Back from the state vaccine institute. It and its sister institutes are tendering together for a benchtop analyzer that checks cell cultures: glucose, lactate, glutamine, glutamate, ammonium, sodium, potassium, pH, oxygen and carbon dioxide, all from 0.5 mL. We would build 300 a year for four years. It is a premium instrument; service scores ahead of price.

- Bench space is 360 wide, 430 deep and 600 mm high. Two people lift it, so at most 28 kg with reagents.
- Samples come in 13 x 75 mm tubes or small cups, held up by hand.
- Readings are taken at 37 °C, within 0.5 °C, in rooms of 15 to 28 °C.
- The reagent carton is fixed: 251 wide, 145 deep, 128 mm high, 3 kg. Eight septa at 16 mm pitch sit on a 122 x 7 mm bar in its back, 85 mm up. Allow 2 mm of height error either way.
- Every result is printed for the batch record, on their 57 mm thermal rolls, 50 mm across.
- Two RS-232 ports on 9-pin plugs. Our existing screen software stays: one-colour text as composite video, to be read from the side too.
- 100 to 240 V through a C14 inlet, at most 150 W. IEC 61010-1 applies, and no finger may reach anything sharp.
- Their own staff change whatever wears in the liquid path, without tools.
- A leak of 250 mL must stay inside, away from the mains.
- An open door takes a 30 N push at its edge.

We are a sheet-metal and machining shop. Moulding is bought in, so the tools must be simple, without slides. Three fitters build about one unit a day.

# The design

**What the brief really loads**

Forces are small: a thin probe, 3 kg of carton, a hand on a door. The hard demands are a steady 37 °C, short liquid paths, and parts that wear within reach. Ten results need ten measuring electrodes, plus a reference and a counter electrode: twelve.

**Stacking wet over the carton**

The carton is 251 mm wide. Beside a wet bay of about 160 mm it would make the cabinet 411 mm wide, against 360 allowed. So it goes underneath, in a plinth behind its own door, with a steel deck above it at 193 mm. Above the deck a partition at 153 mm divides the cabinet: display, cards and printer on the left, liquid on the right. The cabinet is 316 mm wide. Selector, pump and electrodes stand one above the other on a painted bulkhead behind the upper door.

**A probe that leans**

The carton comes out to the front, so the sampling recess has to end above it, at 168 mm. The parked tip is at 234 mm, and the wash cell with its septum holder reaches 16 mm below it. An upright probe would leave 234 - 16 - 168 = 50 mm for a 75 mm tube. Leaning the probe 20 degrees brings the tube out in front of the lower door. A stroke of 89 mm puts 89 - 16 = 73 mm of it into the tube. With 85 mm the tip would stop 6 mm above the tube's lower end and leave roughly 0.3 mL there. The carriage is 16 mm thick, not 20, which gives the last 4 mm without longer rods, screw or probe.

A NEMA 17 stepper with an 8 mm lead screw drives an aluminium carriage on two 6 mm rods. Its 0.26 N m would give 2π x 0.26 / 0.008 = 204 N before losses; I rate the axis at 20 N. Seal and septum should drag 2 to 4 N, to be tested. The probe is 1.6 mm stainless tube with a 0.4 mm wall. With about 103 mm free below its seal it buckles near π² x 193,000 x 0.30 / (4 x 103²) = 13 N. A ring magnet therefore holds its hub with about 9 N, and lets go first if the tip meets a hand on its way down.

**One pump that only draws**

A syringe pump would need valves of its own, and a second pump for the wash drain. A roller pump takes two tubes on one rotor: sample and drain. It sits after the electrodes, so pump wear cannot reach a sample. Six acetal rollers at 60 degrees run under a 90-degree track, so at least one always shuts each tube. A turn moves at most 1.13 mm² x 128 mm = 0.14 mL, less what the rollers displace; about four turns draw the sample. The NEMA 23 motor holds 0.55 N m. I allow half of that for running; the real drag is to be tested.

**Choosing among the reagents**

Eight pinch valves in two rows of four would take 96 x 86 mm of a wall about 107 mm wide. A rotary selector with eight ports and a common one takes a 50 mm circle. Ten disc springs press a PTFE disc on an acrylic stator with 265 N. Over 260 mm² of land that is 1 MPa, against 0.1 MPa in the liquid. With friction of 0.1 at 12 mm radius it needs 265 x 0.1 x 0.012 = 0.32 N m. Gears of 18 and 72 teeth turn the motor's 0.26 N m into 1.04 N m before losses. Two bought pinch valves, shut by their springs, serve the wash drain and the reference solution.

**Keeping twelve electrodes at 37 °C**

The electrodes stand in two rows of six in an acrylic flow cell, shut between two aluminium blocks. The sample first runs through more than 200 mm of capillary in the heated block. Two 15 W cartridges, one in each end, keep the rows even. At an estimated 0.3 W/K the block loses about 7 W in a 15 °C room. A 45 °C cut-out guards it.

The sample passes the gas and ion electrodes, then the reference junction, then the enzyme anodes and the counter electrode. No anode current runs between an ion electrode and the reference. Each electrode has its own hand nut and comes out to the front. Eight carry their membrane in a push-on cap.

**Meeting a carton that varies**

A fixed connector would miss at 2 mm of height error. Mine rides 2.5 mm up and down, and a 3.5 mm funnel meets the carton's bar, drawn chamfered. The needles end 11 mm behind the throat of an 8 mm slot, which a 12 mm test finger enters only with its tapered tip.

**Screen and printer**

A flat panel with a video input would be lighter. A 5.5 inch picture tube takes our signal as it is and keeps its contrast from the side. It ends 193 mm behind the front, just ahead of the printer's well at 203 mm, so it costs no cabinet depth. Its weight and its high voltage are the price. Its supply is shrinking, so 1,200 tubes must be secured before release. The printer is a bought 58 mm thermal mechanism in a closed steel well, so a hand changing paper cannot reach the tube's neck.

**Making 300 a year**

- Chassis and covers are 1.5 mm steel, punched and bent, with drawn threads in place of loose nuts. The carton's shelf, the connector plate and the tube bracket are stainless, and the bulkhead is painted.
- Visible fronts are moulded ABS; 1,200 sets carry the tools. Each parts in one direction, and the doors' hinge holes are drilled in a jig, so no slides are needed.
- Liquid blocks are machined from clear acrylic; bubbles show wherever no cover or metal hides them. Slides and heated blocks are aluminium 6061.
- Rollers, electrode nuts and the large gear are acetal, which runs dry.

**Doors that get leaned on**

Both doors turn on one upright line of 4 mm pins. A 30 N push at the upper door's edge, 152 mm from the hinge, pulls its stay with 30 x 152 / 27.7 = 165 N. Beside the slot the stay has 2 x 7.7 = 15.4 mm², so it sees 11 MPa. The lower door's edge is 308 mm from the hinge, but its stay has a lever of 57 mm: 162 N on 23 mm², or 7 MPa.

**Leads, tubes and leaks**

Motor and sensor leads pass the partition in grommets. Most tubes stay in front of the bulkhead, and the probe's tube hangs in a free loop. A rubber pan under the wet parts drains into a tray below the carton. A wall separates that tray from the supply. The tray holds about 0.38 L: 211 x 149 x 12.3 mm, less its rounded edges.

**Building and servicing**

Base, supply and tray come first, then the wall behind the carton, the deck with the carton's shelf, and the lower door. Sampler and card cage are built on the partition, and the wet wall complete on the bench. Display, bezel and rear panel follow, then cards, tubes and a leak test. Covers close it.

In service one thumb screw frees the sampling recess for probe and septum. Two thumb nuts free the pump tubes. Two knurled screws free the wash cell with the probe's O-ring, and three thumb screws the stator with the selector's disc; cap screws would need a hexagon key. The wash cell's screws have 8 mm heads, which leaves 1.1 mm beside the septum holder. The probe stays parked while the lower door is open.

**Against the brief**

- Ten values from 0.5 mL: to be tested. Probe, tube and preheater hold about 0.46 mL ahead of the flow cell, so air must draw the sample on to the electrodes.
- Tubes: met; cups: open until the buyer gives their size, for a 16 mm trough. The tip stops 75 - (89 - 16) = 2 mm above a tube's lower end, the tube's own wall included. With a wall of 1 mm, and the tube leaning, a pool 1.3 mm deep stays in its round end: π x 1.3² x (5.5 - 1.3 / 3) = 27 mm³, or 0.03 mL. Of 0.5 mL the probe can draw 0.47 mL; whether that is enough belongs to the test above. The probe buckles near 13 N, while a hand pushing its tip up has to overcome magnet and drag, up to 9 + 4 = 13 N: which gives way first is to be tested; with no margin, the magnet must become weaker.
- Size: met, 325 x 385 x 539 mm over screw heads and lid, against 360 x 430 x 600.
- Mass: 25 kg with carton, an estimate; to be weighed.
- 37 °C within 0.5 °C: to be tested. The block can only heat, so the warm room is the critical case.
- Carton: open. 2.5 mm of float covers the 2, as long as the chassis itself stays within the other 0.5 mm, but the buyer must confirm the bar's chamfer, the 29 mm deep recess that my guard needs round it, and a magnet in the carton's back for my carton switch.
- Paper and inlet: met, by a well for the 57 x 50 mm roll and a C14 inlet with a supply for 85 to 264 V. Serial ports and video: the two 9-pin plugs and the display are drawn, their circuits not yet. From 45 degrees the surround hides 24.5 - 3.3 = 21 mm of the 98 mm screen, so the tube and the window 1 mm before it must move forward.
- 150 W: heater, display, printer, valves and fan take 59 W; the total with motors and logic is to be tested.
- IEC 61010-1 and finger access: to be tested.
- Wear parts without tools: to be tested. Electrodes, caps, probe, septum, pump tubes, the probe's O-ring and the selector's disc all change by hand. The stator's three screws stand 90, 135 and 135 degrees apart, so against the springs one carries 265 / (1 + 2 x 0.707) = 110 N and the others 78 N. The first takes about 0.2 x 0.003 x 110 = 0.07 N m, or 11 N at the rim of a 12 mm head; whether fingers tighten them enough among the tubes has to be tested. So has their grip on the wash cell's low 8 mm heads, close behind the septum holder. How new tubes are threaded by hand through the pinch valves, which springs shut, has to be worked out.
- 250 mL leak: met by the tray's volume; the path to it is to be tested.
- 30 N on a door: the bars of both stays hold at 11 MPa, even five times that at a slot's end, against DC01's yield of 140 MPa; their posts and pivots, the hinges and the mouldings are to be tested.
- Price: not costed.
- One unit a day by three fitters: not shown; the hours have to be added up.

Weak spots still open: a drop from the probe's tip falls into the open cup guide and is wiped off by hand, until the guide gets a drip cup. The ammonium membrane also answers potassium, so its reading is corrected; what error remains is to be tested. Alcohol must be kept off the acrylic: if the institutes disinfect with it, the blocks need another plastic.

design.py (build123d, millimetres) builds the pieces and their assembly, and ends with product, the parts list, where each made piece names the folder of its shop programs. Its other words: bodies: what moves as one, the first standing still; joins: how the copies of a body hold; joints: a tree, each at 0 in the pose drawn; after: joints that move first; holds_by: the pair that keeps a setting, or hand, or load; stops: copies that meet at the end of a range; loops: pins that close a linkage; couples: gears, screws, belts and cables; cables: drawn only; order: each copy with the way it comes from, and how far; show: about six seconds of the product at work; comes_out: pulls right out; along: threaded on before the wire is fixed; bends: pressed aside as the other moves; yearly: how many are made in a year; spec: the ratings, loads, sizes and flows of such a product; drives: what moves each axis; tools: tool points with their payload; unit: two parts of one bought reducer or screw. Part 1 of 5:

FILE: design.py
"""Benchtop cell culture analyzer: twelve electrodes, a leaning probe, a roller pump and a selector valve in an upright cabinet."""

import functools
import math
from collections import namedtuple

from build123d import *


X, Y, Z = Vector(1, 0, 0), Vector(0, 1, 0), Vector(0, 0, 1)
UP = (Align.CENTER, Align.CENTER, Align.MIN)
CUT = Mode.SUBTRACT


def grid(us, vs):
    return [(u, v) for v in vs for u in us]


def row(first, pitch, count):
    return [first + k * pitch for k in range(count)]


def spokes(radius, angles):
    return [(radius * math.cos(math.radians(a)), radius * math.sin(math.radians(a))) for a in angles]


def ring(radius, count, first=0):
    return spokes(radius, row(first, 360 / count, count))


def corners(u0, v0, u1, v1):
    return [(u0, v0), (u1, v0), (u1, v1), (u0, v1)]


def centred(width, height, u=0, v=0):
    return corners(u - width / 2, v - height / 2, u + width / 2, v + height / 2)


def on_x(x, points):
    return [Vector(x, y, z) for y, z in points]


def on_y(y, points):
    return [Vector(x, y, z) for x, z in points]


def on_z(z, points):
    return [Vector(x, y, z) for x, y in points]


def moved(points, u, v):
    return [(a + u, b + v) for a, b in points]


# ---------------------------------------------------------------- cabinet (origin: the bench under the front left corner)
WIDTH, DEPTH, HEIGHT = 316, 335, 520
T = 1.5  # sheet
BEND = 2 * T  # outside radius of a bend
LIP, LIP_HOLE = 18, 11  # a flange, and its screws from the outside of the bend
COLLAR = 1.2  # drawn and tapped collars
RIM = 35.5  # back edge of the front mouldings
COVER_Y = RIM + 1
FRAME_Y = 39  # front of the chassis
BACK = DEPTH - 2 * T  # inside of the rear panel
FLOOR, INSET, SKIRT = 12, 4.5, 123  # underside of the base, its set-back, the cover's lower edge
DECK = 193  # top of the deck
SHELF = 385  # top of the display shelf
PARTITION = 153  # its left face
WET_WALL = 90  # front of the bulkhead
BAY_WALL = 199  # front of the wall behind the reagent pack
CEILING = HEIGHT - T - 2  # top of the bulkhead
SIDE_SEAM = 500  # the right side is a panel of its own below this
HEM, HEM_TOP = 7.5, HEIGHT - 11  # the left wall's front edge is turned in
LUG, LUG_Z = 22, (131, 165)  # behind the lower door this hem is wide, and screwed to a lug of the base
MIDDLE = WIDTH / 2
BULKHEAD_FOOT = 60  # its screws stand clear of the motors
SAMPLER_GAP = (204, 420)  # corner of the bulkhead's opening for the sampler
STRIKE = (205, 425)  # corner of the front plate's arm behind the upper door

VENT_D, VENT_PITCH, VENT_COUNT, VENT_FIRST = 3, (4.5, 7.5), (54, 8), (63, 443)
SIDE_VENT_SKIP = 30  # the right side has none over the wet bay
SLOT, SLOT_PITCH, SLOT_Z = (4.5, 32), 8, 104
SLOT_ROWS = ((50, 13), (192, 17))  # first slot and count of each group in the plinth
GRIP_AT, GRIP, GRIP_POCKET, GRIP_DEEP, GRIP_T, GRIP_SCREWS = (294, 276), (35, 112), (26, 70), 10, 2, 98
PRINTER_X = 82
LID, LID_Y, LID_T = (94, 86), 197, 2.5
HUMP_BACK, HUMP_HIGH = 256, 19
PAPER_SLOT_Y, PAPER_END = 217, (258, 566)
HATCH_Y, HATCH_HALF = (201, 224, 279), (32, 45)  # narrow over the printer, wide over the roll
PAPER_HATCH = [corners(PRINTER_X - half, y, PRINTER_X + half, HATCH_Y[2]) for half, y in zip(HATCH_HALF, HATCH_Y)]
LID_MAGNETS, LID_MAGNET = grid((PRINTER_X - 36, PRINTER_X + 36), [PAPER_SLOT_Y]), (5, 3)  # hold the lid with 10 N while the paper is torn off
PAPER_SLOT, TEAR_PITCH, TEAR_LIP = (63, 5), 3, 1
HOOD_X, HOOD_Z, HOOD_BACK = (20, 150), (188, 363), 383
HOOD_SLOT, HOOD_PITCH, HOOD_COUNT = (30, 5), (36, 9), (3, 16)
FEET = grid((28, WIDTH - 28), (80, 295))

# ---------------------------------------------------------------- front mouldings
WALL, DRAFT, EDGE = 3, 0.6, 1.5
SEAM_X = 154  # right edge of the bezel
DOOR_LEFT = SEAM_X + 1.5
BEZEL_LOW = 195
BEZEL_POSTS, BEZEL_POST, INSERT = [(11, 450), (143, 450), (11, 204), (128, 204)], 30, (4, 4)
RECESS_X, RECESS_Z, RECESS_LIP = (SEAM_X, 201.5), (168, 367), 8  # sampling recess
SCREEN_AT, SURROUND, SCREEN, SCREEN_DEEP, WINDOW_T = (77, 450), (114, 120), (98, 92), 20, 2
SURROUND_RIM, SURROUND_WALL, SURROUND_PROUD = 5, 2.5, 1.5
CONSOLE_LOW, CONSOLE_LEAN, RAMP_LEAN = 226, 7, 25
KNEE_Z, WELL_WIDE = 266, 114
KNEE_Y = (KNEE_Z - CONSOLE_LOW) * math.tan(math.radians(RAMP_LEAN))
CONSOLE = Location((SCREEN_AT[0], KNEE_Y, KNEE_Z), (90 - CONSOLE_LEAN, 0, 0))  # floor of the keypad's well, y up the slope
RAMP = Location((SCREEN_AT[0], 0, CONSOLE_LOW), (90 - RAMP_LEAN, 0, 0))
KEYPAD, KEYPAD_Y, OVERLAY_T = (104, 76), 39, 1
KEY_FIELD, KEY_BOARD_T, MAT_T = (94, 66), 1, 2
KEY_ROWS = row(-26.5, 10.6, 6)
KEY_HIGH, KEY_R, KEY_PROUD = 7, 1, 1.2
MAT_BASE, WEB_HIGH, WEB_T, KEY_TRAVEL, PILL = 0.8, 1, 0.5, 0.8, (3.5, 0.6)
KEYS = [(x, y, wide) for x, wide, rows in ((-37, 14, KEY_ROWS), *((x, 9, KEY_ROWS) for x in row(-19, 12, 3)), *((x, 7, KEY_ROWS[2:]) for x in row(21, 10, 3))) for y in rows]
KEY_PLUG = (29, -21)  # header behind the keypad board
STATUS_AT, STATUS, STATUS_T = (35, 87), (36, 13), 1.5
START_AT, START_KEY, CANCEL_AT, CANCEL_KEY = (43, 16), 17, (-43, 16), 12
TOE_HIGH, TOE_BACK, TOE_CHEEK, TOE_FLOOR, TOE_RIBS = 48, 16, 12, 19, (26, 36)
HINGE = (WIDTH - 8, 24)  # both doors turn on this upright line
HINGE_T, HINGE_PIN, WASHER_T = 2, 4, 0.8
PIN_PRESS = 0.03  # reamed under a pressed pin; the hinge pins are then welded to their plates
HINGE_BORE = HINGE_PIN - PIN_PRESS
HINGE_HOLES = [(-30, 27), (-12, 27)]
HINGE_LEVELS = (FLOOR - HINGE_T, DECK, CEILING)
BRACE, BRACE_SCREW, BRACE_PAIR = (43, 24, 33), 23, (-6, 6)  # an angle ties each hinge of the upper door to the side panel
BRACE_Y, BRACE_Z = HINGE[1] + HINGE_HOLES[0][1], (DECK + HINGE_T, CEILING - T)
DOOR_PLAY = 1  # over each door
LOWER_DOOR_Z = (FLOOR + WASHER_T, DECK - DOOR_PLAY)
UPPER_DOOR_Z = (DECK + HINGE_T + WASHER_T, CEILING - DOOR_PLAY)
UPPER_SWING, LOWER_SWING = 105, 110  # until each door's stay, a slotted bar, is drawn out
STAY_PIVOT, STAY_POST, STAY_WIDE, STAY_Z = (200, 28.5), (192, 48), 16, 9.75  # under the base
TOP_PIVOT, TOP_POST, TOP_STAY_WIDE, TOP_STAY_Z = (270, 28), (220, 51), 14, 510  # under the bulkhead's top flange
SPACER, M3_WIDE_WASHER = (6, 3.2), (9, 3.2, 0.8)  # a screw clamps a spacer, and its washer keeps what slides on it
TOP_PIVOT_LONG, TOP_POST_LONG = 4, CEILING - T - TOP_STAY_Z
STANDOFF_D, STAY_POST_LONG, STAY_PIVOT_LONG, M3_WASHER = 4.2, 4, 8, (7, 3.2, 0.5)
UPPER_MAGNET, LOWER_MAGNET, MAGNET = (192, 472), (222, 176), (10, 3)  # the lower door opens with 9 N at its notch

# ---------------------------------------------------------------- sampler (origin: the parked probe's tip, z up the probe)
PROBE_X, PROBE_LEAN, STROKE = 178.5, 20, 89
SAMPLER = Location((PROBE_X, 17, 234), (-PROBE_LEAN, 0, 0))
PROBE_D, PROBE_WALL, PROBE_LONG, PROBE_NOSE = 1.6, 0.4, 143, 0.35
SCREW_Y, ROD_X, ROD_D = 27, 16, 6
BLOCK_HALF, BLOCK_T, BLOCK_FRONT = 22, 8, 19
FOOT_Z, HEAD_Z, FOOT_BACK, ROD_SEAT = 14, 137, 52, 5
STOP_T, CARRIAGE_T = 2, 16
CARRIAGE_Z = FOOT_Z + BLOCK_T + STOP_T + STROKE
CARRIAGE_BACK, FIN, FIN_BACK, NOSE_HALF, NOSE_FRONT = 39, 2, 51, 7, -7
ROD_LONG = HEAD_Z + BLOCK_T - (FOOT_Z + BLOCK_T - ROD_SEAT)
RODS = [(-ROD_X, 0), (ROD_X, 0)]
BUSH_D, BUSH_PRESS, BUSH_PLAY = 8, 0.05, 0.05  # a bush's bore closes by its press fit, and then has this play
CELL_HALF, CELL_Y, CELL_LOW, CELL_BORE, CELL_PORTS = 10, (-6, 13), -11, 2, (-0.5, 8.5)
PROBE_SEAL, SEAL_SEAT = (PROBE_D, 1), (3.3, 1.4)  # squeezed 15% between probe and seat
SEPTUM, SEPTUM_SLIT, SEPTUM_Z = (5, 1.5), 3, -4.5  # shuts the cell under the parked probe, so that the pump draws reagent
GLAND_HIGH, SEPTUM_CUP, SEPTUM_MOUTH = 1.3, (5.1, 0.6), 3.5  # squeezed 13%; the cup centres it, and above the cup it has room to bulge: 72% fill
HOLDER_THREAD, HOLDER_HEAD, HOLDER_RELIEF, HOLDER_TAPPED = (8, 4.2), (12, 5), (7, 1.2), 5.3
CELL_CLAMP, CELL_SCREWS = CELL_LOW - M3_WASHER[2], grid((-6.5, 6.5), [9])  # their knurled heads clear the septum holder by 1.1
HUB, HUB_SEAT, RING_MAGNET, MAGNET_FUNNEL, MAGNET_SEAT = (10, 7), (10.1, 2), (8, 3, 4), 1, (8.2, 4.2)
PLATE_T, PLATE_BACK, PLATE_TOP, TAB_Y, TAB_Z = 2, 72, 158, 55, (116, 136)
HOME_Z = 126
SHROUD_HALF, SHROUD_WALL = 19, 2
SHROUD_SIDE = [(4.5, 226), (4.5, 255), (12, 262), (27, 365.5)]  # y and z along its front
LINER_Y, LINER_Z, LINER_WINDOW = FRAME_Y - T, (170, 442), (12, DECK - 0.5, 323)
PEG_LONG, RECESS_MAGNET, RECESS_MAGNET_AT = 6, (10, 5), (PROBE_X, 181)  # locate and hold the liner's foot on the deck's flange
FINGER_GAP = (26, 315)  # y and z of the step in the liner's side, behind the upper door's lip
GUIDE, GUIDE_Y, GUIDE_SINK, TROUGH, VESSEL = (40, 45), 9, 3, 16, 13  # a 13 x 75 sample tube lies in the trough, on the probe's line
SCOOP = (16, 18, 14)  # wide, high and deep: a finger's way behind the lower door's lip

# ---------------------------------------------------------------- wet wall (x and z of each unit; its own z points to the front)
PUMP_AT, VALVE_AT, SENSORS_AT = (234, 332), (238, 236), (262, 441)
PINCH_AT = [(276, 300), (300, 300)]
DETECTOR_AT = [(180, 432), (282, 348), (284, 232)]  # sample, cell outlet, reagent
PUMP, VALVE, SENSORS = (Location((x, WET_WALL, z), (90, 0, 0)) for x, z in (PUMP_AT, VALVE_AT, SENSORS_AT))

# NEMA 17 and NEMA 23 flanges
Motor = namedtuple("Motor", "side long pitch pilot pilot_high shaft shaft_long flat front rear")
NEMA17 = Motor(42.3, 34, 31, 22, 2, 5, 24, 4.5, 8, 9)
NEMA23 = Motor(56.4, 41, 47.14, 38.1, 1.6, 6.35, 21, 5.85, 5, 14)
FLAT_LONG = 15
LEAD, LEAD_SCREW = 8, (8, 130)
NUT_FLANGE, NUT_BARREL, NUT_CIRCLE = (22, 3.5), (10.2, 15), 16

ROTOR_D, ROTOR_HUB, ROTOR_CORE = 43, 16, 14
ROTOR_Z = (4, 11, 15, 29)  # hub, disc, core and their end
ROTOR_BORE_END, ROTOR_SET_Z, DISC_T = 21, 7.5, 3
ROLLER_R, ROLLER_D, ROLLER_LONG, ROLLER_PIN = 15.5, 9, 13.6, (3, 20)
ROLLERS = ring(ROLLER_R, 6, 30)
TUBE_D, TUBE_BORE, TUBE_LEVELS, TUBE_END = 4, 1.2, (18.7, 25.3), 48
SQUEEZED = 2.3  # the tube's two walls of 1.4, between a roller and the race
RACE_R = ROLLER_R + ROLLER_D / 2 + SQUEEZED
TUBE_R = RACE_R - TUBE_D / 2
RACE_HALF, RACE_Y, RACE_T, RACE_LEAD_IN = 31, (12.5, 33), 29, 11
RACE_PIVOT, RACE_SLOT, RACE_SWING, THUMB_SEAT = 4.1, 6, 8, (8.1, 2)
BRACKET_Y, BRACKET_HALF, BRACKET_OUT = -38, 28, 32

HOUSING_D, HOUSING_LONG, HOUSING_BORE, HOUSING_FLOOR, SPIGOT = 50, 30, 31, 7.2, (14, 1.4)
WEEP_D, WEEP_Z = 3, 26
THRUST = (14, 5)
VALVE_SHAFT_D, VALVE_SHAFT_END, VALVE_FLAT = 6, -22, 5.5
VALVE_HEAD, VALVE_DISC_T = (28, 5), 4
LAND_R, LAND_HIGH, SPOKE = (10.7, 13.7), 0.4, 4.4  # the disc bears on a ring and a spoke of 260 mm2
SPRING, SPRING_COUNT, SPRING_FREE, SPRING_FITTED = (12.5, 6.2, 0.5), 10, 0.85, 0.62  # DIN 2093 B in series: 265 N, which is 1 MPa on the land
M6_WIDE_WASHER = (18, 6.4, 1.6)
DRIVE_PINS, DRIVE_PIN, DRIVE_PIN_OUT = [(9, 0), (-7, 0)], (2.5, 6), 2.5  # uneven, like the screws of stator and housing: each piece goes on one way only
STATOR_SCREWS, HOUSING_SCREWS = spokes(20.5, (112.5, 202.5, 337.5)), spokes(20, (45, 135, 270))
STATOR_T, STATOR_SPIGOT = 12, 1
PORT_R = 12
VALVE_PORTS = ring(PORT_R, 8, -90)
MODULE, GEAR_TEETH, PINION_TEETH, BACKLASH = 0.8, 72, 18, 0.08
GEAR_CENTRES = MODULE * (GEAR_TEETH + PINION_TEETH) / 2
GEAR_Z, GEAR_FACE, GEAR_HUB = -21, 6, (18, 8)
PINION_Z, PINION_FACE, PINION_HUB = -22, 8, (12, 6)
FLAG_R, FLAG_PIN = 20, (2, 12)
PILLAR_LONG, PILLARS = 30, grid((-26, 58), (-26, 26))
MOTOR_PLATE = corners(-36, -32, 65, 32)
MOTOR_PLATE_Z = -T - PILLAR_LONG - T

# 1/4-28 UNF flat-bottom fluid port
PORT_D, PORT_PITCH, PORT_DRILL, PORT_THREAD, PORT_DEEP, CHANNEL = 6.35, 0.907, 5.45, 6.5, 8, 1
BARB_END, BARB_STEM, BARB_D, BARB_BORE = 11, 1.4, 1.8, 0.8  # for tube of 1 mm bore

HEATER_BLOCK, HEATER_T, SPACER_LONG = (84, 128), 14, 8
BLOCK_FACE = SPACER_LONG + HEATER_T
FLOW_CELL, FLOW_R, CELL_T, CELL_LID_T, CHAMBER_D, CHANNEL_DEEP = (56, 120), 6, 10, 4, 2.5, 0.8
CELL_BACK = BLOCK_FACE + CELL_LID_T
CELL_FACE = CELL_BACK + CELL_T
ELECTRODE_BLOCK_T, POCKET_PLAY, FITTING_HOLE = 24, 0.1, 11
MODULE_FACE = BLOCK_FACE + ELECTRODE_BLOCK_T
SEAT_X, SEAT_PITCH, SEAT_RISE = 17, 18, 4
SEAT_ROWS = row(SEAT_RISE - 2.5 * SEAT_PITCH, SEAT_PITCH, 6)
SEATS = [(-SEAT_X, y) for y in SEAT_ROWS] + [(SEAT_X, y) for y in SEAT_ROWS[::-1]]  # in the order of flow
TIP_SEAT, RING_SEAT, ELECTRODE_SEAL = (9.2, 7.9), (4.8, 0.75), (2.5, 1)  # the seal lies on the tip's face, squeezed 25%
SEAT_FLOOR = CELL_FACE - TIP_SEAT[1]
TIP_D, TIP_LONG, COLLAR_D, COLLAR_T, TAIL_D, ELECTRODE_LONG = 9, 10, 10.6, 2, 7, 34
ELECTRODE_BORE, ELEMENT_D, PIN_LONG = (3.9, 4.5), 2, 4
CAP_WALL, CAP_RIM, CAP_MOUTH, CAP_PLAY, CAP_LEAD, CAP_WINDOW, FILM = 0.8, COLLAR_D, 9, 0.15, 0.3, 2.4, (8.6, 0.1)
CAP_SEAL, CAP_GROOVE, CAP_GROOVE_Z = (5.5, 1), (5.7, 1.4), 6.2  # holds and seals the cap: squeezed 18%, and 13 to 23% as the moulding scatters
CAP_VENT_D, CAP_VENT_DEEP, CAP_VENT_LONG = 1, 0.25, 1.8  # a flute in the cap's mouth lets the air past the O-ring until the cap is nearly home
AIR_ROOM_Z = (1.7, 5.4)  # a waist on the tip takes up the air that is then shut in, and spares the membrane
GAS_ROOM, INNER_ELECTRODE, GAS_PINS = 9, (3, 6), (-1, 1)
NUT_THREAD, NUT_HEAD, NUT_RELIEF = (12, 8.5), (15, 8), (10.6, 2)
CELL_INLET, FLOW_PORTS = (-SEAT_X, -53), [(9, -54), (-4, -54)]  # outlet, reference solution
JUNCTION, ARM_X, OUTLET_X = (0, SEAT_ROWS[5]), 8, 24
# The sample passes the gas and ion electrodes, the junction, the four anodes and the counter electrode: no anode's current runs between an ion electrode and the junction.
SAMPLE_PATH = [CELL_INLET, SEATS[5], SEATS[6], SEATS[10], (OUTLET_X, SEAT_ROWS[1] - 7), (OUTLET_X, FLOW_PORTS[0][1] + 7), (SEAT_X, FLOW_PORTS[0][1]), FLOW_PORTS[0]]
# The reference stands in the last seat, in an arm of its own that holds only reference solution. This is denser than the sample, and rises to the junction from below.
REFERENCE_PATH = [FLOW_PORTS[1], SEATS[11], (ARM_X, SEAT_ROWS[0] + SEAT_X - ARM_X), (ARM_X, JUNCTION[1] - 2 * ARM_X), (0, JUNCTION[1] - ARM_X), JUNCTION]
FLOW_PATHS = [SAMPLE_PATH, REFERENCE_PATH]
PREHEAT_INLET, PREHEAT_R, PREHEAT_TOP, PREHEAT_D, PREHEAT_GROOVE, PREHEAT_SEAT = (-50, -31), 3.5, 52, 1.6, (2, 5), 3
CARTRIDGE, CARTRIDGE_X, RTD, RTD_Y, CUTOUT_Y = (6, 30), 8, (3, 28), -42, 8
LEAD_SLOT, LEAD_WINDOW = (8, 48), (20, 56)
FOAM, FOAM_R, FOAM_HOLE = (94, 128), 3, 6.5
BOARD_T = 1.6
ANALOG, ANALOG_POST, ANALOG_GAP = (88, 116), 25, 5
ANALOG_HOLES = grid((-39, 39), (-52, 52))
SHIELD, SHIELD_DEEP = (98, 126), 30
SHIELD_Z = -ANALOG_POST - BOARD_T - ANALOG_GAP - T
PINCH_BODY, PINCH_SCREWS, PINCH_TUBE_Z, PINCH_BORE, PINCH_TRAVEL, PINCH_TUBE_LONG = (16, 35), 27, 10, 2, 2.3, 22
DETECTOR_TUBE, DETECTOR_SCREW = (4, 8), -8

# ---------------------------------------------------------------- plinth, card cage, display, printer and rear panel
PACK, PACK_Z, PACK_Y = (251, 145, 128), 35, 40
PACK_SHELF_X, PACK_SHELF_Y = 30, (44, 180)
DRAIN_SLOT, DRAINS = (5, 40), grid(row(MIDDLE - 80, 40, 5), (82, 142))
TRAY, TRAY_RIM, TRAY_WALL = (220, 158, 14), 4, 1.7
TRAY_Y = BAY_WALL - 0.5 - TRAY[1] / 2  # the bay wall is its stop
TRAY_POSTS, TRAY_POST_LONG = grid((MIDDLE - 109.5, MIDDLE + 109.5), (64, 170)), 10
PAN_WALL, APRON_Z, PAN_TOP = 2, DECK + 7, DECK + 13  # the apron passes over the hinge's screws and the upper door's sill
PAN_X, PAN_FRONT, TONGUE_HALF, TONGUE_Y, APRON_X, APRON_Y, BASIN_CORNER = (155, 311), FRAME_Y + 0.5, 11, 22, (207, 292), 24, (268, 78)
PAN_LEFT = [(PAN_X[1], WET_WALL), (SAMPLER_GAP[0] - 1, WET_WALL), (SAMPLER_GAP[0] - 1, WET_WALL + 5), (PAN_X[0], WET_WALL + 5), (PAN_X[0], PAN_FRONT),
            (PROBE_X - TONGUE_HALF, PAN_FRONT), (PROBE_X - TONGUE_HALF, TONGUE_Y), (PROBE_X + TONGUE_HALF, TONGUE_Y), (PROBE_X + TONGUE_HALF, PAN_FRONT)]
BASIN = [*PAN_LEFT, (BASIN_CORNER[0], PAN_FRONT), BASIN_CORNER, (PAN_X[1], BASIN_CORNER[1])]
PAN_RIM = [*PAN_LEFT, (APRON_X[0], PAN_FRONT), (APRON_X[0], APRON_Y), (APRON_X[1], APRON_Y), (APRON_X[1], PAN_FRONT), (PAN_X[1], PAN_FRONT)]
TUBE_HOLE, CHIMNEY, CHIMNEY_Z = (198, 58), (25, 20), (DECK - 3, DECK + 8)  # the tubes come up here, under no joint
DRAIN_AT, DRAIN_HOLE, DRAIN_BORE, DRAIN_BARB, DRAIN_END = (252, 66), 8.2, 6, (14, -8.5), (190, 34)
CONNECTOR, CONNECTOR_Z = (156, 12.5, 24), 120
FLOAT, FLOAT_PLATE, FLOAT_SPACER, FLOAT_GUIDES = 2.5, (156, 76), 2, grid((-68, 68), (-28, 28))  # the connector rides up and down by 2.5 to meet the pack
GUARD_T, GUARD_SLOT, GUARD_FUNNEL, GUARD_SINK = 28, (124, 8), 3.5, 14  # the points lie 11 behind the slot's throat, which a finger enters by 7.6 at most
BAR_PLAY, BAR_NOSE, GUARD_ROOM = 1, 1.5, 6  # the pack's bar of septa is chamfered, and has room round it for a guard that stands off its middle
CONNECTOR_GRIP = CONNECTOR[1] + GUARD_T - GUARD_SINK
NEEDLES, NEEDLE, NEEDLE_SEAT = row(-56, 16, 8), (2, 18), 4
SUPPLY, SUPPLY_AT, SUPPLY_HOLES = (159, 97, 30), (125, 266.5), grid((-58.5, 58.5), (-38.5, 38.5))
EARTH_AT, PANEL_EARTH_AT = (262, 270), (215, 60)
TOOTHED_T, TERMINAL_T, NUT_T = 0.5, 0.8, 3.2
INLET_AT, INLET_CUT, INLET_SCREWS = (262, 70), (27.5, 47.5), 40  # IEC 60320 C14
SERIAL_AT, SERIAL_CUT, SERIAL_SCREWS = [(215, 250), (265, 250)], (18.8, 11), 25  # DE-9
JACK_POSTS = on_y(BACK + T, [(x + s * SERIAL_SCREWS / 2, z) for x, z in SERIAL_AT for s in (-1, 1)])
FAN_AT, FAN_SIDE, FAN_T, FAN_PITCH, FAN_BORE, FAN_HUB = (85, 282), 80, 25, 71.5, 76, 35
FAN_LEAD_HOLE, FILTER_T = (85, 220), 20
CAGE_Y, CAGE_Z = (222, 312), (208, 344)
BOARD_POST = 8
BACKPLANE, BACKPLANE_HOLES = (86, 124), grid((-37, 37), (-56, 56))
CAGE_MIDDLE = (sum(CAGE_Y) / 2, sum(CAGE_Z) / 2)
BACKPLANE_PLACE = Plane((PARTITION - BOARD_POST, *CAGE_MIDDLE), x_dir=-Y, z_dir=-X).location
SLOTS_Y = (294, 270)  # processor, driver
CARD, CARD_TAB, SOCKET = (110, 127), (8.5, 52), (60, 9, 12)
CONTACTS = row(-9.5 * 2.54, 2.54, 20)
CARD_KEYS, KEY_NOTCH, TAB_PLAY = (17, 12), 2, 0.3  # a key stands in place of this pair of contacts: each card fits its own socket only, one way up
CARD_X = PARTITION - BOARD_POST - BOARD_T - SOCKET[2] - 0.5 - CARD[0] / 2
CAGE_X = CARD_X - CARD[0] / 2 - 0.2
CARD_GUIDE, CARD_GUIDE_X, PEGS, GUIDE_SLOT = (76, 8, 5.5), 84, (-30, 30), 2.75  # 0.5 of play over the card's height
CRT_FACE, CRT_Y, CRT_EARS = (116, 104), 23, grid((-66, 66), (-45, 45))
DEFLECTION, DEFLECTION_AT, DEFLECTION_HOLES = (112, 84), (77, 150), grid((-51, 51), (-37, 37))
CRADLE_HALF, CRADLE_Z, CRADLE_FRONT, CRADLE_TOP = 37, 458, 203, HEIGHT - 2 * T  # a closed well: no finger passes from the hatch to the tube's neck
PRINTER_LEAD = (220, 474)
ROLL_AT, ROLL, SPINDLE, JOURNAL = (252, 488), (50, 57), (12, 70), (6, 80)
PRINTER, PRINTER_Z, PLATEN = (68, 18, 30), 487, (8, 58)
PLATEN_AT = Vector(PRINTER_X, CRADLE_FRONT + T + 6.2 + PLATEN[0] / 2, PRINTER_Z + 24)
PAPER_T = 0.3
GROMMET = (25, 19, 30)  # hole, bore and lip
POWER_GROMMET = (120, 216)
PARTITION_GROMMETS = [(186, 240), (186, 290)]
SHELF_GROMMET = (120, 216)
KEYPAD_HOLE = (106, 281)
LEAD_GROMMET, SWITCH_GROMMET = (16, 12, 21), (12, 8, 16)  # finished leads pass: JST XH plugs of 9.6 and PH-2 plugs of 7.3 across their corners
SENSOR_SOCKET, SOCKET_HOLE = (8, 4.5, 6), 10  # JST PH-3: it stands through the sheet, and the lead is plugged in from behind
BULKHEAD_GROMMETS = [(277, 366), (202, 433)]  # heater; block sensor and cut-out
DOOR_SWITCH_AT, PACK_SWITCH_AT, LOWER_SWITCH_AT, REED_END = (188, 492), (60, 120), (46, 183), (8, 7)
SWITCH_MAGNET, PACK_MAGNET = moved([DOOR_SWITCH_AT, PACK_SWITCH_AT], *REED_END)  # each faces one end of its reed
LOWER_SWITCH_MAGNET, = moved([LOWER_SWITCH_AT], *(-v for v in REED_END))
SWITCH_MAGNET_Y = FRAME_Y - 9
DOOR_SWITCH_HOLE, PACK_SWITCH_HOLE, LOWER_SWITCH_HOLE = (166, 501), (38, 127), (70, 180)

# ---------------------------------------------------------------- screws: size, where the heads bear, the way they are driven, and in which frame
Screws = namedtuple("Screws", "size points way frame", defaults=[Location()])
PAN3, PAN4 = "ISO7045 M3x6", "ISO7045 M4x8"
FLANGE17, FLANGE23 = (centred(m.pitch, m.pitch) for m in (NEMA17, NEMA23))
HINGE_SCREWS = moved(HINGE_HOLES, *HINGE)
RACE_STUDS = FLANGE23[:1:-1]  # the pump motor's upper screws, left and right
GRIP_HOLES = moved(grid([0], (-GRIP_SCREWS / 2, GRIP_SCREWS / 2)), *GRIP_AT)
SCREWS = {
    "feet": Screws(PAN4, on_z(FLOOR - 3.4, FEET), Z),
    "supply": Screws("ISO7045 M3x5", on_z(FLOOR, moved(SUPPLY_HOLES, *SUPPLY_AT)), Z),
    "bay wall foot": Screws(PAN3, on_z(FLOOR, grid((70, WIDTH - 70), [BAY_WALL + LIP_HOLE])), Z),
    "bay wall top": Screws(PAN3, on_z(DECK, grid((70, WIDTH - 70), [BAY_WALL + T - LIP_HOLE])), -Z),
    "connector": Screws("ISO4762 M3x30", on_y(BAY_WALL - T - CONNECTOR_GRIP, grid((MIDDLE - 71, MIDDLE + 71), [CONNECTOR_Z])), Y),
    "float": Screws(PAN3, on_y(BAY_WALL - FLOAT_SPACER - M3_WIDE_WASHER[2], moved(FLOAT_GUIDES, MIDDLE, CONNECTOR_Z)), Y),
    "pack switch": Screws(PAN3, on_y(BAY_WALL - 2, [PACK_SWITCH_AT]), Y),
    "pack shelf": Screws(PAN3, on_z(DECK, grid((PACK_SHELF_X + LIP_HOLE, WIDTH - PACK_SHELF_X - LIP_HOLE), (74, 166))), -Z),
    "deck": Screws(PAN3, on_z(DECK, grid((INSET + LIP_HOLE, WIDTH - INSET - LIP_HOLE), (74, 190, 310))), -Z),
    "partition": Screws(PAN3, on_z(DECK + T, grid([PARTITION + LIP_HOLE], (150, 300))), -Z),
    "cage": Screws(PAN3, on_x(PARTITION + T, moved(grid((-30, 30), (-40, 40)), *CAGE_MIDDLE)), -X),
    "backplane": Screws(PAN3, on_z(BOARD_T, BACKPLANE_HOLES), -Z, BACKPLANE_PLACE),
    "retainer": Screws(PAN3, on_x(CAGE_X - T, grid((246, 300), [CAGE_Z[1] - T + LIP_HOLE])), X),
    "sampler": Screws(PAN3, on_x(-BLOCK_HALF, [(64, 28), (46, 75), (64, 150)]), -X, SAMPLER),
    "foot block": Screws("ISO4762 M3x8", on_x(-BLOCK_HALF - PLATE_T, grid((35, 47), [FOOT_Z + BLOCK_T / 2])), X, SAMPLER),
    "head block": Screws("ISO4762 M3x8", on_x(-BLOCK_HALF - PLATE_T, grid((SCREW_Y - 7.5, SCREW_Y + 7.5), [HEAD_Z + BLOCK_T / 2])), X, SAMPLER),
    "probe motor": Screws("ISO4762 M3x12", on_z(HEAD_Z, moved(FLANGE17, 0, SCREW_Y)), Z, SAMPLER),
    "lead nut": Screws("ISO4762 M3x10", on_z(CARRIAGE_Z + CARRIAGE_T + NUT_FLANGE[1], moved(ring(NUT_CIRCLE / 2, 4, 45), 0, SCREW_Y)), -Z, SAMPLER),
    "wash cell": Screws("KNURLED M3x30", on_z(CELL_CLAMP, CELL_SCREWS), Z, SAMPLER),
    "probe home": Screws(PAN3, on_y(TAB_Y - 2, grid((-9.5, 9.5), [HOME_Z])), Y, SAMPLER),
    "pump motor": Screws("ISO4762 M4x10", on_z(-T - NEMA23.front, FLANGE23[:2]), Z, PUMP),
    "race studs": Screws("ISO7045 M4x40", on_z(-T - NEMA23.front, RACE_STUDS), Z, PUMP),
    "pump disc": Screws(PAN4, on_z(ROTOR_Z[3] + DISC_T, [(0, 0)]), -Z, PUMP),
    "tube bracket": Screws(PAN3, on_z(T, grid((-10, 10), [BRACKET_Y - 13])), -Z, PUMP),
    "valve housing": Screws("ISO4762 M3x8", on_z(-T, HOUSING_SCREWS), Z, VALVE),
    "stator": Screws("DIN464 M3x20", on_z(HOUSING_LONG + STATOR_T + M3_WIDE_WASHER[2], STATOR_SCREWS), -Z, VALVE),  # turned by hand: 0.07 N m holds the springs, and 0.25 N m is 8 MPa on the acrylic, under wide washers
    "pillars": Screws(PAN3, on_z(0, PILLARS), -Z, VALVE),
    "motor plate": Screws(PAN3, on_z(MOTOR_PLATE_Z, PILLARS), Z, VALVE),
    "valve motor": Screws("ISO7045 M3x5", on_z(MOTOR_PLATE_Z + T, moved(FLANGE17, GEAR_CENTRES, 0)), -Z, VALVE),
    "valve home": Screws(PAN3, on_z(MOTOR_PLATE_Z + T + 2, grid((-FLAG_R - 9.5, -FLAG_R + 9.5), [0])), -Z, VALVE),
    "pinch valves": Screws(PAN3, on_y(WET_WALL - 2, [(x, z + s * PINCH_SCREWS / 2) for x, z in PINCH_AT for s in (-1, 1)]), Y),
    "detectors": Screws(PAN3, on_y(WET_WALL - 2, moved(DETECTOR_AT, DETECTOR_SCREW, 0)), Y),
    "heater block": Screws("ISO4762 M3x16", on_z(-T, grid((-35, 35), (-20, 20))), Z, SENSORS),
    "electrode block": Screws("ISO4762 M3x30", on_z(MODULE_FACE, grid((-35, 35), (-54, 0, 54))), -Z, SENSORS),
    "cut-out": Screws(PAN3, on_x(-HEATER_BLOCK[0] / 2 - 1.2, [(CUTOUT_Y, SPACER_LONG + 6)]), X, SENSORS),
    "shield": Screws("ISO4762 M3x12", on_z(SHIELD_Z, ANALOG_HOLES), Z, SENSORS),
    "bulkhead foot": Screws(PAN3, on_z(DECK + T, grid((220, 244), [WET_WALL + BULKHEAD_FOOT - 8])), -Z),
    "bulkhead side": Screws(PAN3, on_x(PARTITION, grid([WET_WALL + LIP_HOLE], (440, 495))), X),
    "shelf side": Screws(PAN3, on_x(PARTITION + T, grid((160, 280), [SHELF - LIP_HOLE])), -X),
    "deflection": Screws(PAN3, on_z(SHELF - T + BOARD_POST + BOARD_T, moved(DEFLECTION_HOLES, *DEFLECTION_AT)), -Z),
    "tube ears": Screws(PAN3, on_y(FRAME_Y + 2 * T, moved(CRT_EARS, *SCREEN_AT)), -Y),
    "front foot": Screws(PAN3, on_z(DECK + T, grid((60, 110), [FRAME_Y + LIP_HOLE])), -Z),
    "front side": Screws(PAN3, on_y(FRAME_Y, [(PARTITION + T - LIP_HOLE, 235), (PARTITION + T - LIP_HOLE, 350), (PARTITION + LIP_HOLE, 470)]), Y),
    "front shelf": Screws(PAN3, on_y(FRAME_Y, grid((40, 115), [SHELF - LIP_HOLE])), Y),
    "door switch": Screws(PAN3, on_y(FRAME_Y - 2, [DOOR_SWITCH_AT]), Y),
    "lower door switch": Screws(PAN3, on_y(FRAME_Y - 2, [LOWER_SWITCH_AT]), Y),
    "bezel": Screws(PAN3, on_y(FRAME_Y + T, BEZEL_POSTS), -Y),
    "printer": Screws("ISO7045 M3x5", on_y(CRADLE_FRONT, grid((PRINTER_X - 24, PRINTER_X + 24), [PRINTER_Z + 8])), Y),
    "cradle": Screws(PAN3, on_y(BACK + T, grid((PRINTER_X - 20, PRINTER_X + 20), [CRADLE_Z + T - LIP_HOLE])), -Y),
    "fan": Screws("ISO7045 M4x30", on_y(BACK + T + FAN_T, centred(FAN_PITCH, FAN_PITCH, *FAN_AT)), -Y),
    "inlet": Screws("ISO10642 M3x8", on_y(BACK + T + 3, moved(grid((-INLET_SCREWS / 2, INLET_SCREWS / 2), [0]), *INLET_AT)), -Y),
    "rear foot": Screws(PAN3, on_y(BACK + T, grid((60, MIDDLE, WIDTH - 60), [FLOOR + LIP_HOLE])), -Y),
    "rear deck": Screws(PAN3, on_y(BACK + T, grid((200, 276), [HOOD_Z[0] - LIP_HOLE])), -Y),
    "rear partition": Screws(PAN3, on_y(BACK + T, grid([PARTITION + LIP_HOLE], (230, 360, 485))), -Y),
    "hood foot": Screws("ISO4762 M3x8", on_y(DEPTH, grid((45, 120), [HOOD_Z[0] - LIP_HOLE])), -Y),
    "hood top": Screws("ISO4762 M3x8", on_y(DEPTH, grid((45, 120), [HOOD_Z[1] + LIP_HOLE])), -Y),
    "shroud": Screws("TAPPING 2.9x9.5", on_y(FRAME_Y, grid((PROBE_X - 14.5, PROBE_X + 14.5), [330])), -Y),
    "cup guide": Screws("ISO4762 M3x30", on_y(GUIDE_Y + GUIDE_SINK, grid((PROBE_X - 14.5, PROBE_X + 14.5), [DECK - LIP_HOLE])), Y),
    "liner": Screws("DIN464 M3x6", on_y(LINER_Y, [(188, 434)]), Y),
    "low hinge": Screws(PAN3, on_z(HINGE_LEVELS[0], HINGE_SCREWS), Z),
    "middle hinge": Screws("ISO7045 M3x8", on_z(DECK + HINGE_T + T, HINGE_SCREWS), -Z),
    "top hinge": Screws("ISO7045 M3x8", on_z(CEILING + HINGE_T, HINGE_SCREWS), -Z),
    "stay pivot": Screws(PAN3, on_z(STAY_Z + STAY_PIVOT_LONG + M3_WASHER[2], [STAY_PIVOT]), -Z),
    "stay post": Screws("ISO7045 M3x4", on_z(FLOOR + T - STAY_POST_LONG - M3_WASHER[2], [STAY_POST]), Z),
    "top stay pivot": Screws("ISO7045 M3x8", on_z(TOP_STAY_Z + HINGE_T + TOP_PIVOT_LONG + M3_WIDE_WASHER[2], [TOP_PIVOT]), -Z),
    "top stay post": Screws("ISO7045 M3x8", on_z(TOP_STAY_Z - M3_WIDE_WASHER[2], [TOP_POST]), Z),
    "panel rear": Screws(PAN4, on_y(DEPTH, grid([WIDTH - LIP_HOLE], (150, 320, 480))), -Y),
    "panel side": Screws(PAN4, on_x(WIDTH, grid([BRACE_Y + y for y in BRACE_PAIR], (BRACE_Z[0] + BRACE_SCREW, BRACE_Z[1] - BRACE_SCREW))), -X),
    "cover rear": Screws(PAN4, on_y(DEPTH, grid([LIP_HOLE], (150, 320, 480)) + grid((60, WIDTH - 60), [HEIGHT - LIP_HOLE])), -Y),
    "cover front": Screws(PAN4, on_y(COVER_Y, [(INSET + LIP_HOLE, sum(LUG_Z) / 2)]), Y),
    "cover top": Screws(PAN4, on_z(HEIGHT, [(180, FRAME_Y + LIP_HOLE)]), -Z),
    "grip": Screws(PAN3, on_x(-GRIP_T, GRIP_HOLES), X),
    "right grip": Screws(PAN3, on_x(WIDTH + GRIP_T, GRIP_HOLES), -X),
}
EARTHING = ("panel rear", "cover rear", "cover front", "hood top")  # a toothed washer under each head bites through the paint
CLEARANCE, COUNTERBORE = {2.9: 3.2, 3: 3.4, 4: 4.5}, 6.5
PITCH = {3: 0.5, 4: 0.7, 8: 0.75, 12: 1}


def screw_size(size):
    return [float(v) for v in size.split()[1].lstrip("M").split("x")]


def heads(name, frame=Location(), under=0):
    """Points of a set of screws, so far under their heads, and their way, in a piece that stands at frame."""
    screws = SCREWS[name]
    shift = frame.inverse() * screws.frame
    way = (shift * Location(screws.way)).position - shift.position
    return [(shift * Location(p)).position + way * under for p in screws.points], way


# ---------------------------------------------------------------- features
def at_x(x):
    return Plane.YZ.offset(x)


def at_y(y):
    return Plane.XZ.offset(-y)


def at_z(z):
    return Plane.XY.offset(z)


def pad(plane, outlines, depth, taper=0, r=0, mode=Mode.ADD):
    """One outline or several, with corners of radius r, extruded from the plane; a taper narrows it on its way."""
    with BuildSketch(plane) as sketch:
        for outline in outlines if isinstance(outlines[0], list) else [outlines]:
            Polygon(*outline, align=None)
        if r:
            fillet(sketch.vertices(), r)
    faces = sketch.sketch.faces()
    extrude(faces if depth > 0 else [-f for f in faces], amount=abs(depth), taper=taper, mode=mode)


def rounds(points, way, d, long, end=None, mode=Mode.ADD):
    """Cylinders, or cones that end at another diameter, from the points along the way."""
    with Locations(*[Plane(p, z_dir=way).location for p in points]):
        if end is None:
            Cylinder(d / 2, long, align=UP, mode=mode)
        else:
            Cone(d / 2, end / 2, long, align=UP, mode=mode)


def holes(points, way, d, deep=T, lead=0):
    rounds(points, way, d, deep, mode=CUT)
    if lead:
        rounds(points, way, d + 2 * lead, lead, d, CUT)


def tapped(points, way, d, deep):
    holes(points, way, d - PITCH[d], deep + 2 * PITCH[d])
    holes(points, way, d, deep)


def ports(points, way, through):
    holes(points, way, CHANNEL, through)
    holes(points, way, PORT_DRILL, PORT_DEEP)
    holes(points, way, PORT_D, PORT_THREAD)


def clear(*names, frame=Location(), under=0, deep=T):
    """Clearance holes for sets of screws."""
    for name in names:
        holes(*heads(name, frame, under), CLEARANCE[screw_size(SCREWS[name].size)[0]], deep)


def collar(points, way, d):
    rounds(points, way, d + T, T + COLLAR)
    holes(points, way, d, T + COLLAR)


def collars(*names, frame=Location(), under=T):
    """Drawn and tapped collars for sets of screws."""
    for name in names:
        collar(*heads(name, frame, under), screw_size(SCREWS[name].size)[0])


def flange(start, end, out, up, reach, t=T):
    """A bend and its leg. start, end: the outside corner; out: the way the sheet runs to it; up and reach: the leg."""
    start, along = Vector(start), Vector(end) - Vector(start)
    side = 1 if out.cross(up).dot(along) > 0 else -1
    with BuildSketch(Plane(start, x_dir=out, z_dir=out.cross(up))) as section:
        with Locations((-2 * t, 2 * t)):
            Circle(2 * t)
            Circle(t, mode=CUT)
        Polygon(*corners(-2 * t, 0, 0, 2 * t), align=None, mode=Mode.INTERSECT)
        Polygon(*corners(-t, 2 * t, 0, reach), align=None)
    extrude(section.sketch, amount=along.length, dir=out.cross(up) * side)


def channel(path, z, wide, deep):
    """What an end mill leaves along straight lines, from the height z on."""
    with BuildSketch(at_z(z)) as sketch:
        for a, b in zip(path, path[1:]):
            SlotCenterPoint(((a[0] + b[0]) / 2, (a[1] + b[1]) / 2), b, wide)
    extrude(sketch.sketch, amount=deep, dir=Z, mode=CUT)


def vents(plane, spots):
    with BuildSketch(plane) as field:
        with Locations(*spots):
            Circle(VENT_D / 2)
    extrude(field.sketch, amount=T, mode=CUT)


def turned(profile, mode=Mode.ADD):
    """A section of (diameter, z) revolved about z."""
    with BuildSketch(Plane.XZ) as section:
        Polygon(*[(d / 2, z) for d, z in profile], align=None)
    revolve(section.sketch, Axis.Z, mode=mode)


def drafted(size, deep, angle=DRAFT):
    return size - 2 * deep * math.tan(math.radians(angle))


def bosses(points, way, high, d, pilot):
    """Moulded screw bosses, from their tips down to the wall."""
    rounds(points, way, d, high + 1, drafted(d, -high - 1))
    rounds(points, way, pilot, high, drafted(pilot, high), CUT)


# ---------------------------------------------------------------- chassis and covers
HINGE_ROOM = 62  # flanges under the deck begin behind the hinge screws
FLANGE_X = (26, WIDTH - 26)  # flanges across the plinth pass between the base's own
BEND_RELIEF = 5
GRIP_WINDOW = centred(GRIP_POCKET[0] + 5, GRIP_POCKET[1] + 5, *GRIP_AT)
VENTS = grid(row(VENT_FIRST[0], VENT_PITCH[0], VENT_COUNT[0]), row(VENT_FIRST[1], VENT_PITCH[1], VENT_COUNT[1]))


def make_base():
    top = DECK - T
    with BuildPart() as base:
        pad(at_z(FLOOR), corners(INSET + BEND, FRAME_Y, WIDTH - INSET - BEND, BACK), T)
        pad(at_z(FLOOR), corners(FLANGE_X[0], BACK - BEND, FLANGE_X[1], BACK), T, mode=CUT)
        flange((FLANGE_X[0] + BEND_RELIEF, BACK, FLOOR), (FLANGE_X[1] - BEND_RELIEF, BACK, FLOOR), Y, Z, LIP)
        for x, out in ((INSET, -X), (WIDTH - INSET, X)):
            flange((x, FRAME_Y, FLOOR), (x, BACK, FLOOR), out, Z, top - FLOOR - BEND)
            flange((x, HINGE_ROOM, top), (x, BACK - 2 * BEND, top), Z, -out, LIP)
        pad(at_x(INSET), corners(FRAME_Y, LUG_Z[0] - BEND_RELIEF, COVER_Y + T + BEND, top), T, mode=CUT)
        flange((INSET, COVER_Y + T, LUG_Z[0]), (INSET, COVER_Y + T, LUG_Z[1]), -Y, X, LIP)
        with BuildSketch(at_x(0)):
            with Locations(*[(y, SLOT_Z) for first, count in SLOT_ROWS for y in row(first, SLOT_PITCH, count)]):
                SlotOverall(SLOT[1], SLOT[0], rotation=90)
        extrude(amount=WIDTH, mode=CUT)
        clear("supply", "bay wall foot")
        collars("deck", "rear foot", "cover front")
        collars("feet", under=3.4)
        collars("low hinge", under=HINGE_T)
        holes(on_z(FLOOR, [EARTH_AT]), Z, 4)
        holes(on_z(FLOOR, [STAY_POST, *TRAY_POSTS]), Z, STANDOFF_D)
    return base.part


def make_deck():
    with BuildPart() as deck:
        pad(at_z(DECK - T), corners(INSET, FRAME_Y + BEND, WIDTH - INSET, BACK - BEND), T)
        flange((FLANGE_X[0], FRAME_Y, DECK), (FLANGE_X[1], FRAME_Y, DECK), -Y, -Z, LIP + 4)
        flange((FLANGE_X[0], BACK, DECK), (FLANGE_X[1], BACK, DECK), Y, -Z, LIP + 6)
        clear("deck", "pack shelf", "bay wall top")
        collars("partition", "front foot", "bulkhead foot", "rear deck")
        collars("middle hinge", under=HINGE_T + T)
        collars("hood foot", under=2 * T)
        holes(*heads("cup guide", under=FRAME_Y - GUIDE_Y - GUIDE_SINK), STANDOFF_D + 0.3)  # the liner's pegs
        collars("lower door switch", under=2)
        holes(on_z(DECK, [POWER_GROMMET]), -Z, GROMMET[0])
        holes(on_z(DECK, [TUBE_HOLE]), -Z, CHIMNEY[0])
        holes(on_z(DECK, [DRAIN_AT]), -Z, DRAIN_HOLE)
        holes(on_y(FRAME_Y, [LOWER_SWITCH_HOLE]), Y, SWITCH_GROMMET[0])
    return deck.part


def float_slots(plane, spots, d, play):
    """Upright slots in which pins of diameter d ride through the connector's float."""
    with BuildSketch(plane) as slots:
        with Locations(*spots):
            SlotOverall(d + 2 * FLOAT, d + play, rotation=90)
    extrude(slots.sketch, amount=T, mode=CUT)


def make_bay_wall():
    back, low, top = BAY_WALL + T, FLOOR + T, DECK - T
    with BuildPart() as wall:
        pad(at_y(back), corners(FLANGE_X[0], low + BEND, FLANGE_X[1], top - BEND), T)
        flange((FLANGE_X[0], BAY_WALL, low), (FLANGE_X[1], BAY_WALL, low), -Z, Y, LIP)
        flange((FLANGE_X[0], back, top), (FLANGE_X[1], back, top), Z, -Y, LIP)
        collars("bay wall foot", "bay wall top")
        collars("float", under=FLOAT_SPACER + M3_WIDE_WASHER[2])
        float_slots(at_y(back), [(p.X, p.Z) for p in heads("connector")[0]], COUNTERBORE, 0)  # room for the connector plate's collars
        collars("pack switch", under=2)
        holes(on_y(BAY_WALL, [PACK_SWITCH_HOLE, LOWER_SWITCH_HOLE]), Y, SWITCH_GROMMET[0])
    return wall.part


def make_reagent_shelf():
    (front, back), low, top = PACK_SHELF_Y, PACK_Z - T, DECK - T
    with BuildPart() as shelf:
        pad(at_z(low), corners(PACK_SHELF_X + BEND, front, WIDTH - PACK_SHELF_X - BEND, back), T)
        for x, out in ((PACK_SHELF_X, -X), (WIDTH - PACK_SHELF_X, X)):
            flange((x, front, low), (x, back, low), out, Z, top - low - BEND)
            flange((x, HINGE_ROOM, top), (x, back, top), Z, -out, LIP)
        with BuildSketch(at_z(low)):
            with Locations(*DRAINS):
                SlotOverall(DRAIN_SLOT[1], DRAIN_SLOT[0], rotation=90)
        extrude(amount=T, mode=CUT)
        collars("pack shelf")
    return shelf.part

def make_partition():
    left, right, front, top = PARTITION, PARTITION + T, FRAME_Y + T, HEIGHT - 2 * T
    with BuildPart() as wall:
        pad(at_x(left), corners(front + BEND, DECK + BEND, BACK - BEND, top), T)
        flange((left, 125, DECK), (left, BACK - 2 * BEND, DECK), -Z, X, LIP)
        flange((right, front, 222), (right, front, 362), -Y, -X, LIP)
        flange((left, front, 445), (left, front, 490), -Y, X, LIP)
        flange((left, BACK, 215), (left, BACK, 500), Y, X, LIP)
        clear("partition", "cage", "bulkhead side", "shelf side")
        collars("front side", "rear partition")
        collars("sampler", under=PLATE_T)
        for name in ("foot block", "head block"):  # room for the sampler's own screw heads
            holes(heads(name)[0], -X, 7.5)
        holes(on_x(left, PARTITION_GROMMETS), X, GROMMET[0])
    return wall.part


def make_bulkhead():
    left, right, back, low, top = PARTITION + T, WIDTH - T, WET_WALL + T, DECK + BEND, CEILING - BEND
    gap_x, gap_z = SAMPLER_GAP
    with BuildPart() as wall:
        pad(at_y(back), [(gap_x, low), (right - BEND, low), (right - BEND, top), (left + BEND, top), (left + BEND, gap_z), (gap_x, gap_z)], T)
        flange((gap_x + 8, WET_WALL, DECK), (270, WET_WALL, DECK), -Z, Y, BULKHEAD_FOOT)
        flange((left, WET_WALL, gap_z + 8), (left, WET_WALL, top - 6), -X, Y, LIP)
        flange((right, back, low + 6), (right, back, top - 6), X, -Y, back - FRAME_Y)
        flange((STRIKE[0] + 5, back, CEILING), (right - 3 * BEND, back, CEILING), Z, -Y, back - FRAME_Y)
        collars("bulkhead side", "tube bracket")
        collars("pump motor", "race studs", under=NEMA23.front)
        collars("pinch valves", "detectors", under=2)
        collars("top stay post", under=TOP_POST_LONG + M3_WIDE_WASHER[2])
        clear("top hinge", under=HINGE_T)
        clear("panel side", under=T)
        clear("bulkhead foot", "valve housing", "pillars", "heater block")
        holes(on_y(WET_WALL, [PUMP_AT]), Y, NEMA23.pilot + 0.15)  # NEMA 23 pilot
        holes(on_y(WET_WALL, [VALVE_AT]), Y, SPIGOT[0] + 0.3)
        holes(on_y(WET_WALL, PINCH_AT), Y, PINCH_BODY[0] + 0.4)
        holes(on_y(WET_WALL, moved(DETECTOR_AT, DETECTOR_TUBE[0], 0)), Y, SOCKET_HOLE)
        holes(on_y(WET_WALL, BULKHEAD_GROMMETS), Y, LEAD_GROMMET[0])
        holes(on_y(WET_WALL, moved(ANALOG_HOLES, *SENSORS_AT)), Y, 4.2)
        pad(at_y(back), moved(centred(*LEAD_WINDOW, 0, SEAT_RISE), *SENSORS_AT), T, mode=CUT)
    return wall.part


def make_front_plate():
    right, low, top = PARTITION + T, DECK + BEND, HEIGHT - T
    with BuildPart() as plate:
        pad(at_y(FRAME_Y + T), [(INSET, low), (right, low), (right, STRIKE[1]), STRIKE, (STRIKE[0], top - BEND), (INSET, top - BEND)], T)
        flange((48, FRAME_Y, DECK), (148, FRAME_Y, DECK), -Z, Y, LIP)
        flange((INSET, FRAME_Y, top), (STRIKE[0], FRAME_Y, top), Z, Y, LIP)
        pad(at_y(FRAME_Y + T), centred(CRT_FACE[0] + 4, CRT_FACE[1] + 4, *SCREEN_AT), T, mode=CUT)
        holes(on_y(FRAME_Y, [KEYPAD_HOLE]), Y, GROMMET[0])
        holes(on_y(FRAME_Y, [DOOR_SWITCH_HOLE]), Y, SWITCH_GROMMET[0])
        clear("front foot", "front side", "front shelf", "bezel")
        collars("tube ears", "liner", "cover top")
        collars("door switch", under=2)
    return plate.part


def make_display_shelf():
    front = FRAME_Y + T
    with BuildPart() as shelf:
        pad(at_z(SHELF - T), corners(INSET + BEND, front + BEND, PARTITION - BEND, BACK - BEND), T)
        for y, out in ((front, -Y), (BACK, Y)):
            flange((26, y, SHELF), (132, y, SHELF), out, -Z, LIP)
        for x, out in ((INSET, -X), (PARTITION, X)):
            flange((x, front + 8, SHELF), (x, BACK - 8, SHELF), out, -Z, LIP)
        with BuildSketch(at_z(SHELF - T)):
            with Locations(*grid(row(34, 10, 10), (78, 270))):
                SlotOverall(DRAIN_SLOT[1], DRAIN_SLOT[0], rotation=90)  # air for the tube and the printer
        extrude(amount=T, mode=CUT)
        collars("shelf side", "front shelf")
        collars("hood top", under=2 * T)
        holes(on_z(SHELF, moved(DEFLECTION_HOLES, *DEFLECTION_AT)), -Z, 4.2)
        holes(on_z(SHELF, [SHELF_GROMMET]), -Z, GROMMET[0])
    return shelf.part


def make_rear_panel():
    outside = BACK + T
    with BuildPart() as panel:
        pad(at_y(outside), corners(INSET, FLOOR, WIDTH - INSET, HEIGHT - 2 * T), T)
        pad(at_y(outside), [centred(*INLET_CUT, *INLET_AT), *(centred(*SERIAL_CUT, *at) for at in SERIAL_AT)], T, mode=CUT)
        holes(on_y(BACK, [FAN_AT]), Y, FAN_BORE)
        holes(on_y(BACK, [FAN_LEAD_HOLE]), Y, LEAD_GROMMET[0])
        clear("cradle", "rear foot", "rear deck", "rear partition")
        holes(JACK_POSTS, -Y, 3.1)
        holes(on_y(BACK, [PANEL_EARTH_AT]), Y, 4)
        clear("hood foot", "hood top", under=T)
        collars("panel rear", "cover rear")
        collars("fan", under=FAN_T)
        collars("inlet", under=3)
    return panel.part


def make_cover():
    with BuildPart() as cover:
        pad(at_x(0), corners(COVER_Y, SKIRT, BACK, HEIGHT - BEND), T)
        pad(at_x(0), corners(COVER_Y, SKIRT, COVER_Y + BEND, HEM_TOP + BEND_RELIEF), T, mode=CUT)  # a relief over the hem
        flange((0, COVER_Y, SKIRT), (0, COVER_Y, HEM_TOP), -Y, X, LUG)
        pad(at_y(COVER_Y + T), corners(HEM, LUG_Z[1], LUG, HEM_TOP), T, mode=CUT)
        flange((0, COVER_Y, HEIGHT), (0, BACK, HEIGHT), Z, X, WIDTH - BEND)
        flange((WIDTH, COVER_Y, HEIGHT), (WIDTH, BACK, HEIGHT), X, -Z, HEIGHT - SIDE_SEAM)
        flange((0, DEPTH, SKIRT), (0, DEPTH, SIDE_SEAM - 2), Y, X, LIP)
        flange((22, DEPTH, HEIGHT), (WIDTH - 22, DEPTH, HEIGHT), Y, -Z, LIP)
        pad(at_x(0), GRIP_WINDOW, T, mode=CUT)
        pad(at_z(HEIGHT - T), PAPER_HATCH, T, mode=CUT)
        clear("cover rear", "cover front", "cover top")
        holes(heads("top hinge")[0], Z, 7.5)
        collars("grip", under=GRIP_T)
        vents(at_x(0), VENTS)
    return cover.part


def make_side_panel():
    top = SIDE_SEAM - 0.5
    with BuildPart() as panel:
        pad(at_x(WIDTH - T), corners(COVER_Y, SKIRT, BACK, top), T)
        flange((WIDTH, DEPTH, SKIRT), (WIDTH, DEPTH, top), Y, -X, LIP)
        pad(at_x(WIDTH - T), GRIP_WINDOW, T, mode=CUT)
        clear("panel rear", "panel side")
        collars("right grip", under=GRIP_T)
        vents(at_x(WIDTH - T), [(y, z - VENT_PITCH[1]) for y, z in VENTS if y >= VENT_FIRST[0] + SIDE_VENT_SKIP * VENT_PITCH[0]])
    return panel.part


def make_fan_hood():
    (left, right), (low, top) = HOOD_X, HOOD_Z
    slots = grid(*(row(middle - pitch * (count - 1) / 2, pitch, count) for middle, pitch, count in zip(((left + right) / 2, (low + top) / 2), HOOD_PITCH, HOOD_COUNT)))
    with BuildPart() as hood:
        pad(at_y(HOOD_BACK), corners(left + BEND, low + BEND, right - BEND, top - BEND), T)
        for x, out in ((left, -X), (right, X)):
            flange((x, HOOD_BACK, low + BEND), (x, HOOD_BACK, top - BEND), out, -Y, HOOD_BACK - BACK - T - 0.5)
        for z, out in ((low, -Z), (top, Z)):
            ends = [Vector(x, HOOD_BACK, z) for x in (left + BEND, right - BEND)]
            flange(*ends, out, -Y, HOOD_BACK - BACK - T - BEND)
            flange(*[p - Y * (HOOD_BACK - BACK - T) - out * T for p in ends], -Y, out, LIP + T)
        clear("hood foot", "hood top")
        with BuildSketch(at_y(HOOD_BACK)):
            with Locations(*slots):
                SlotOverall(*HOOD_SLOT)
        extrude(amount=T, mode=CUT)
    return hood.part
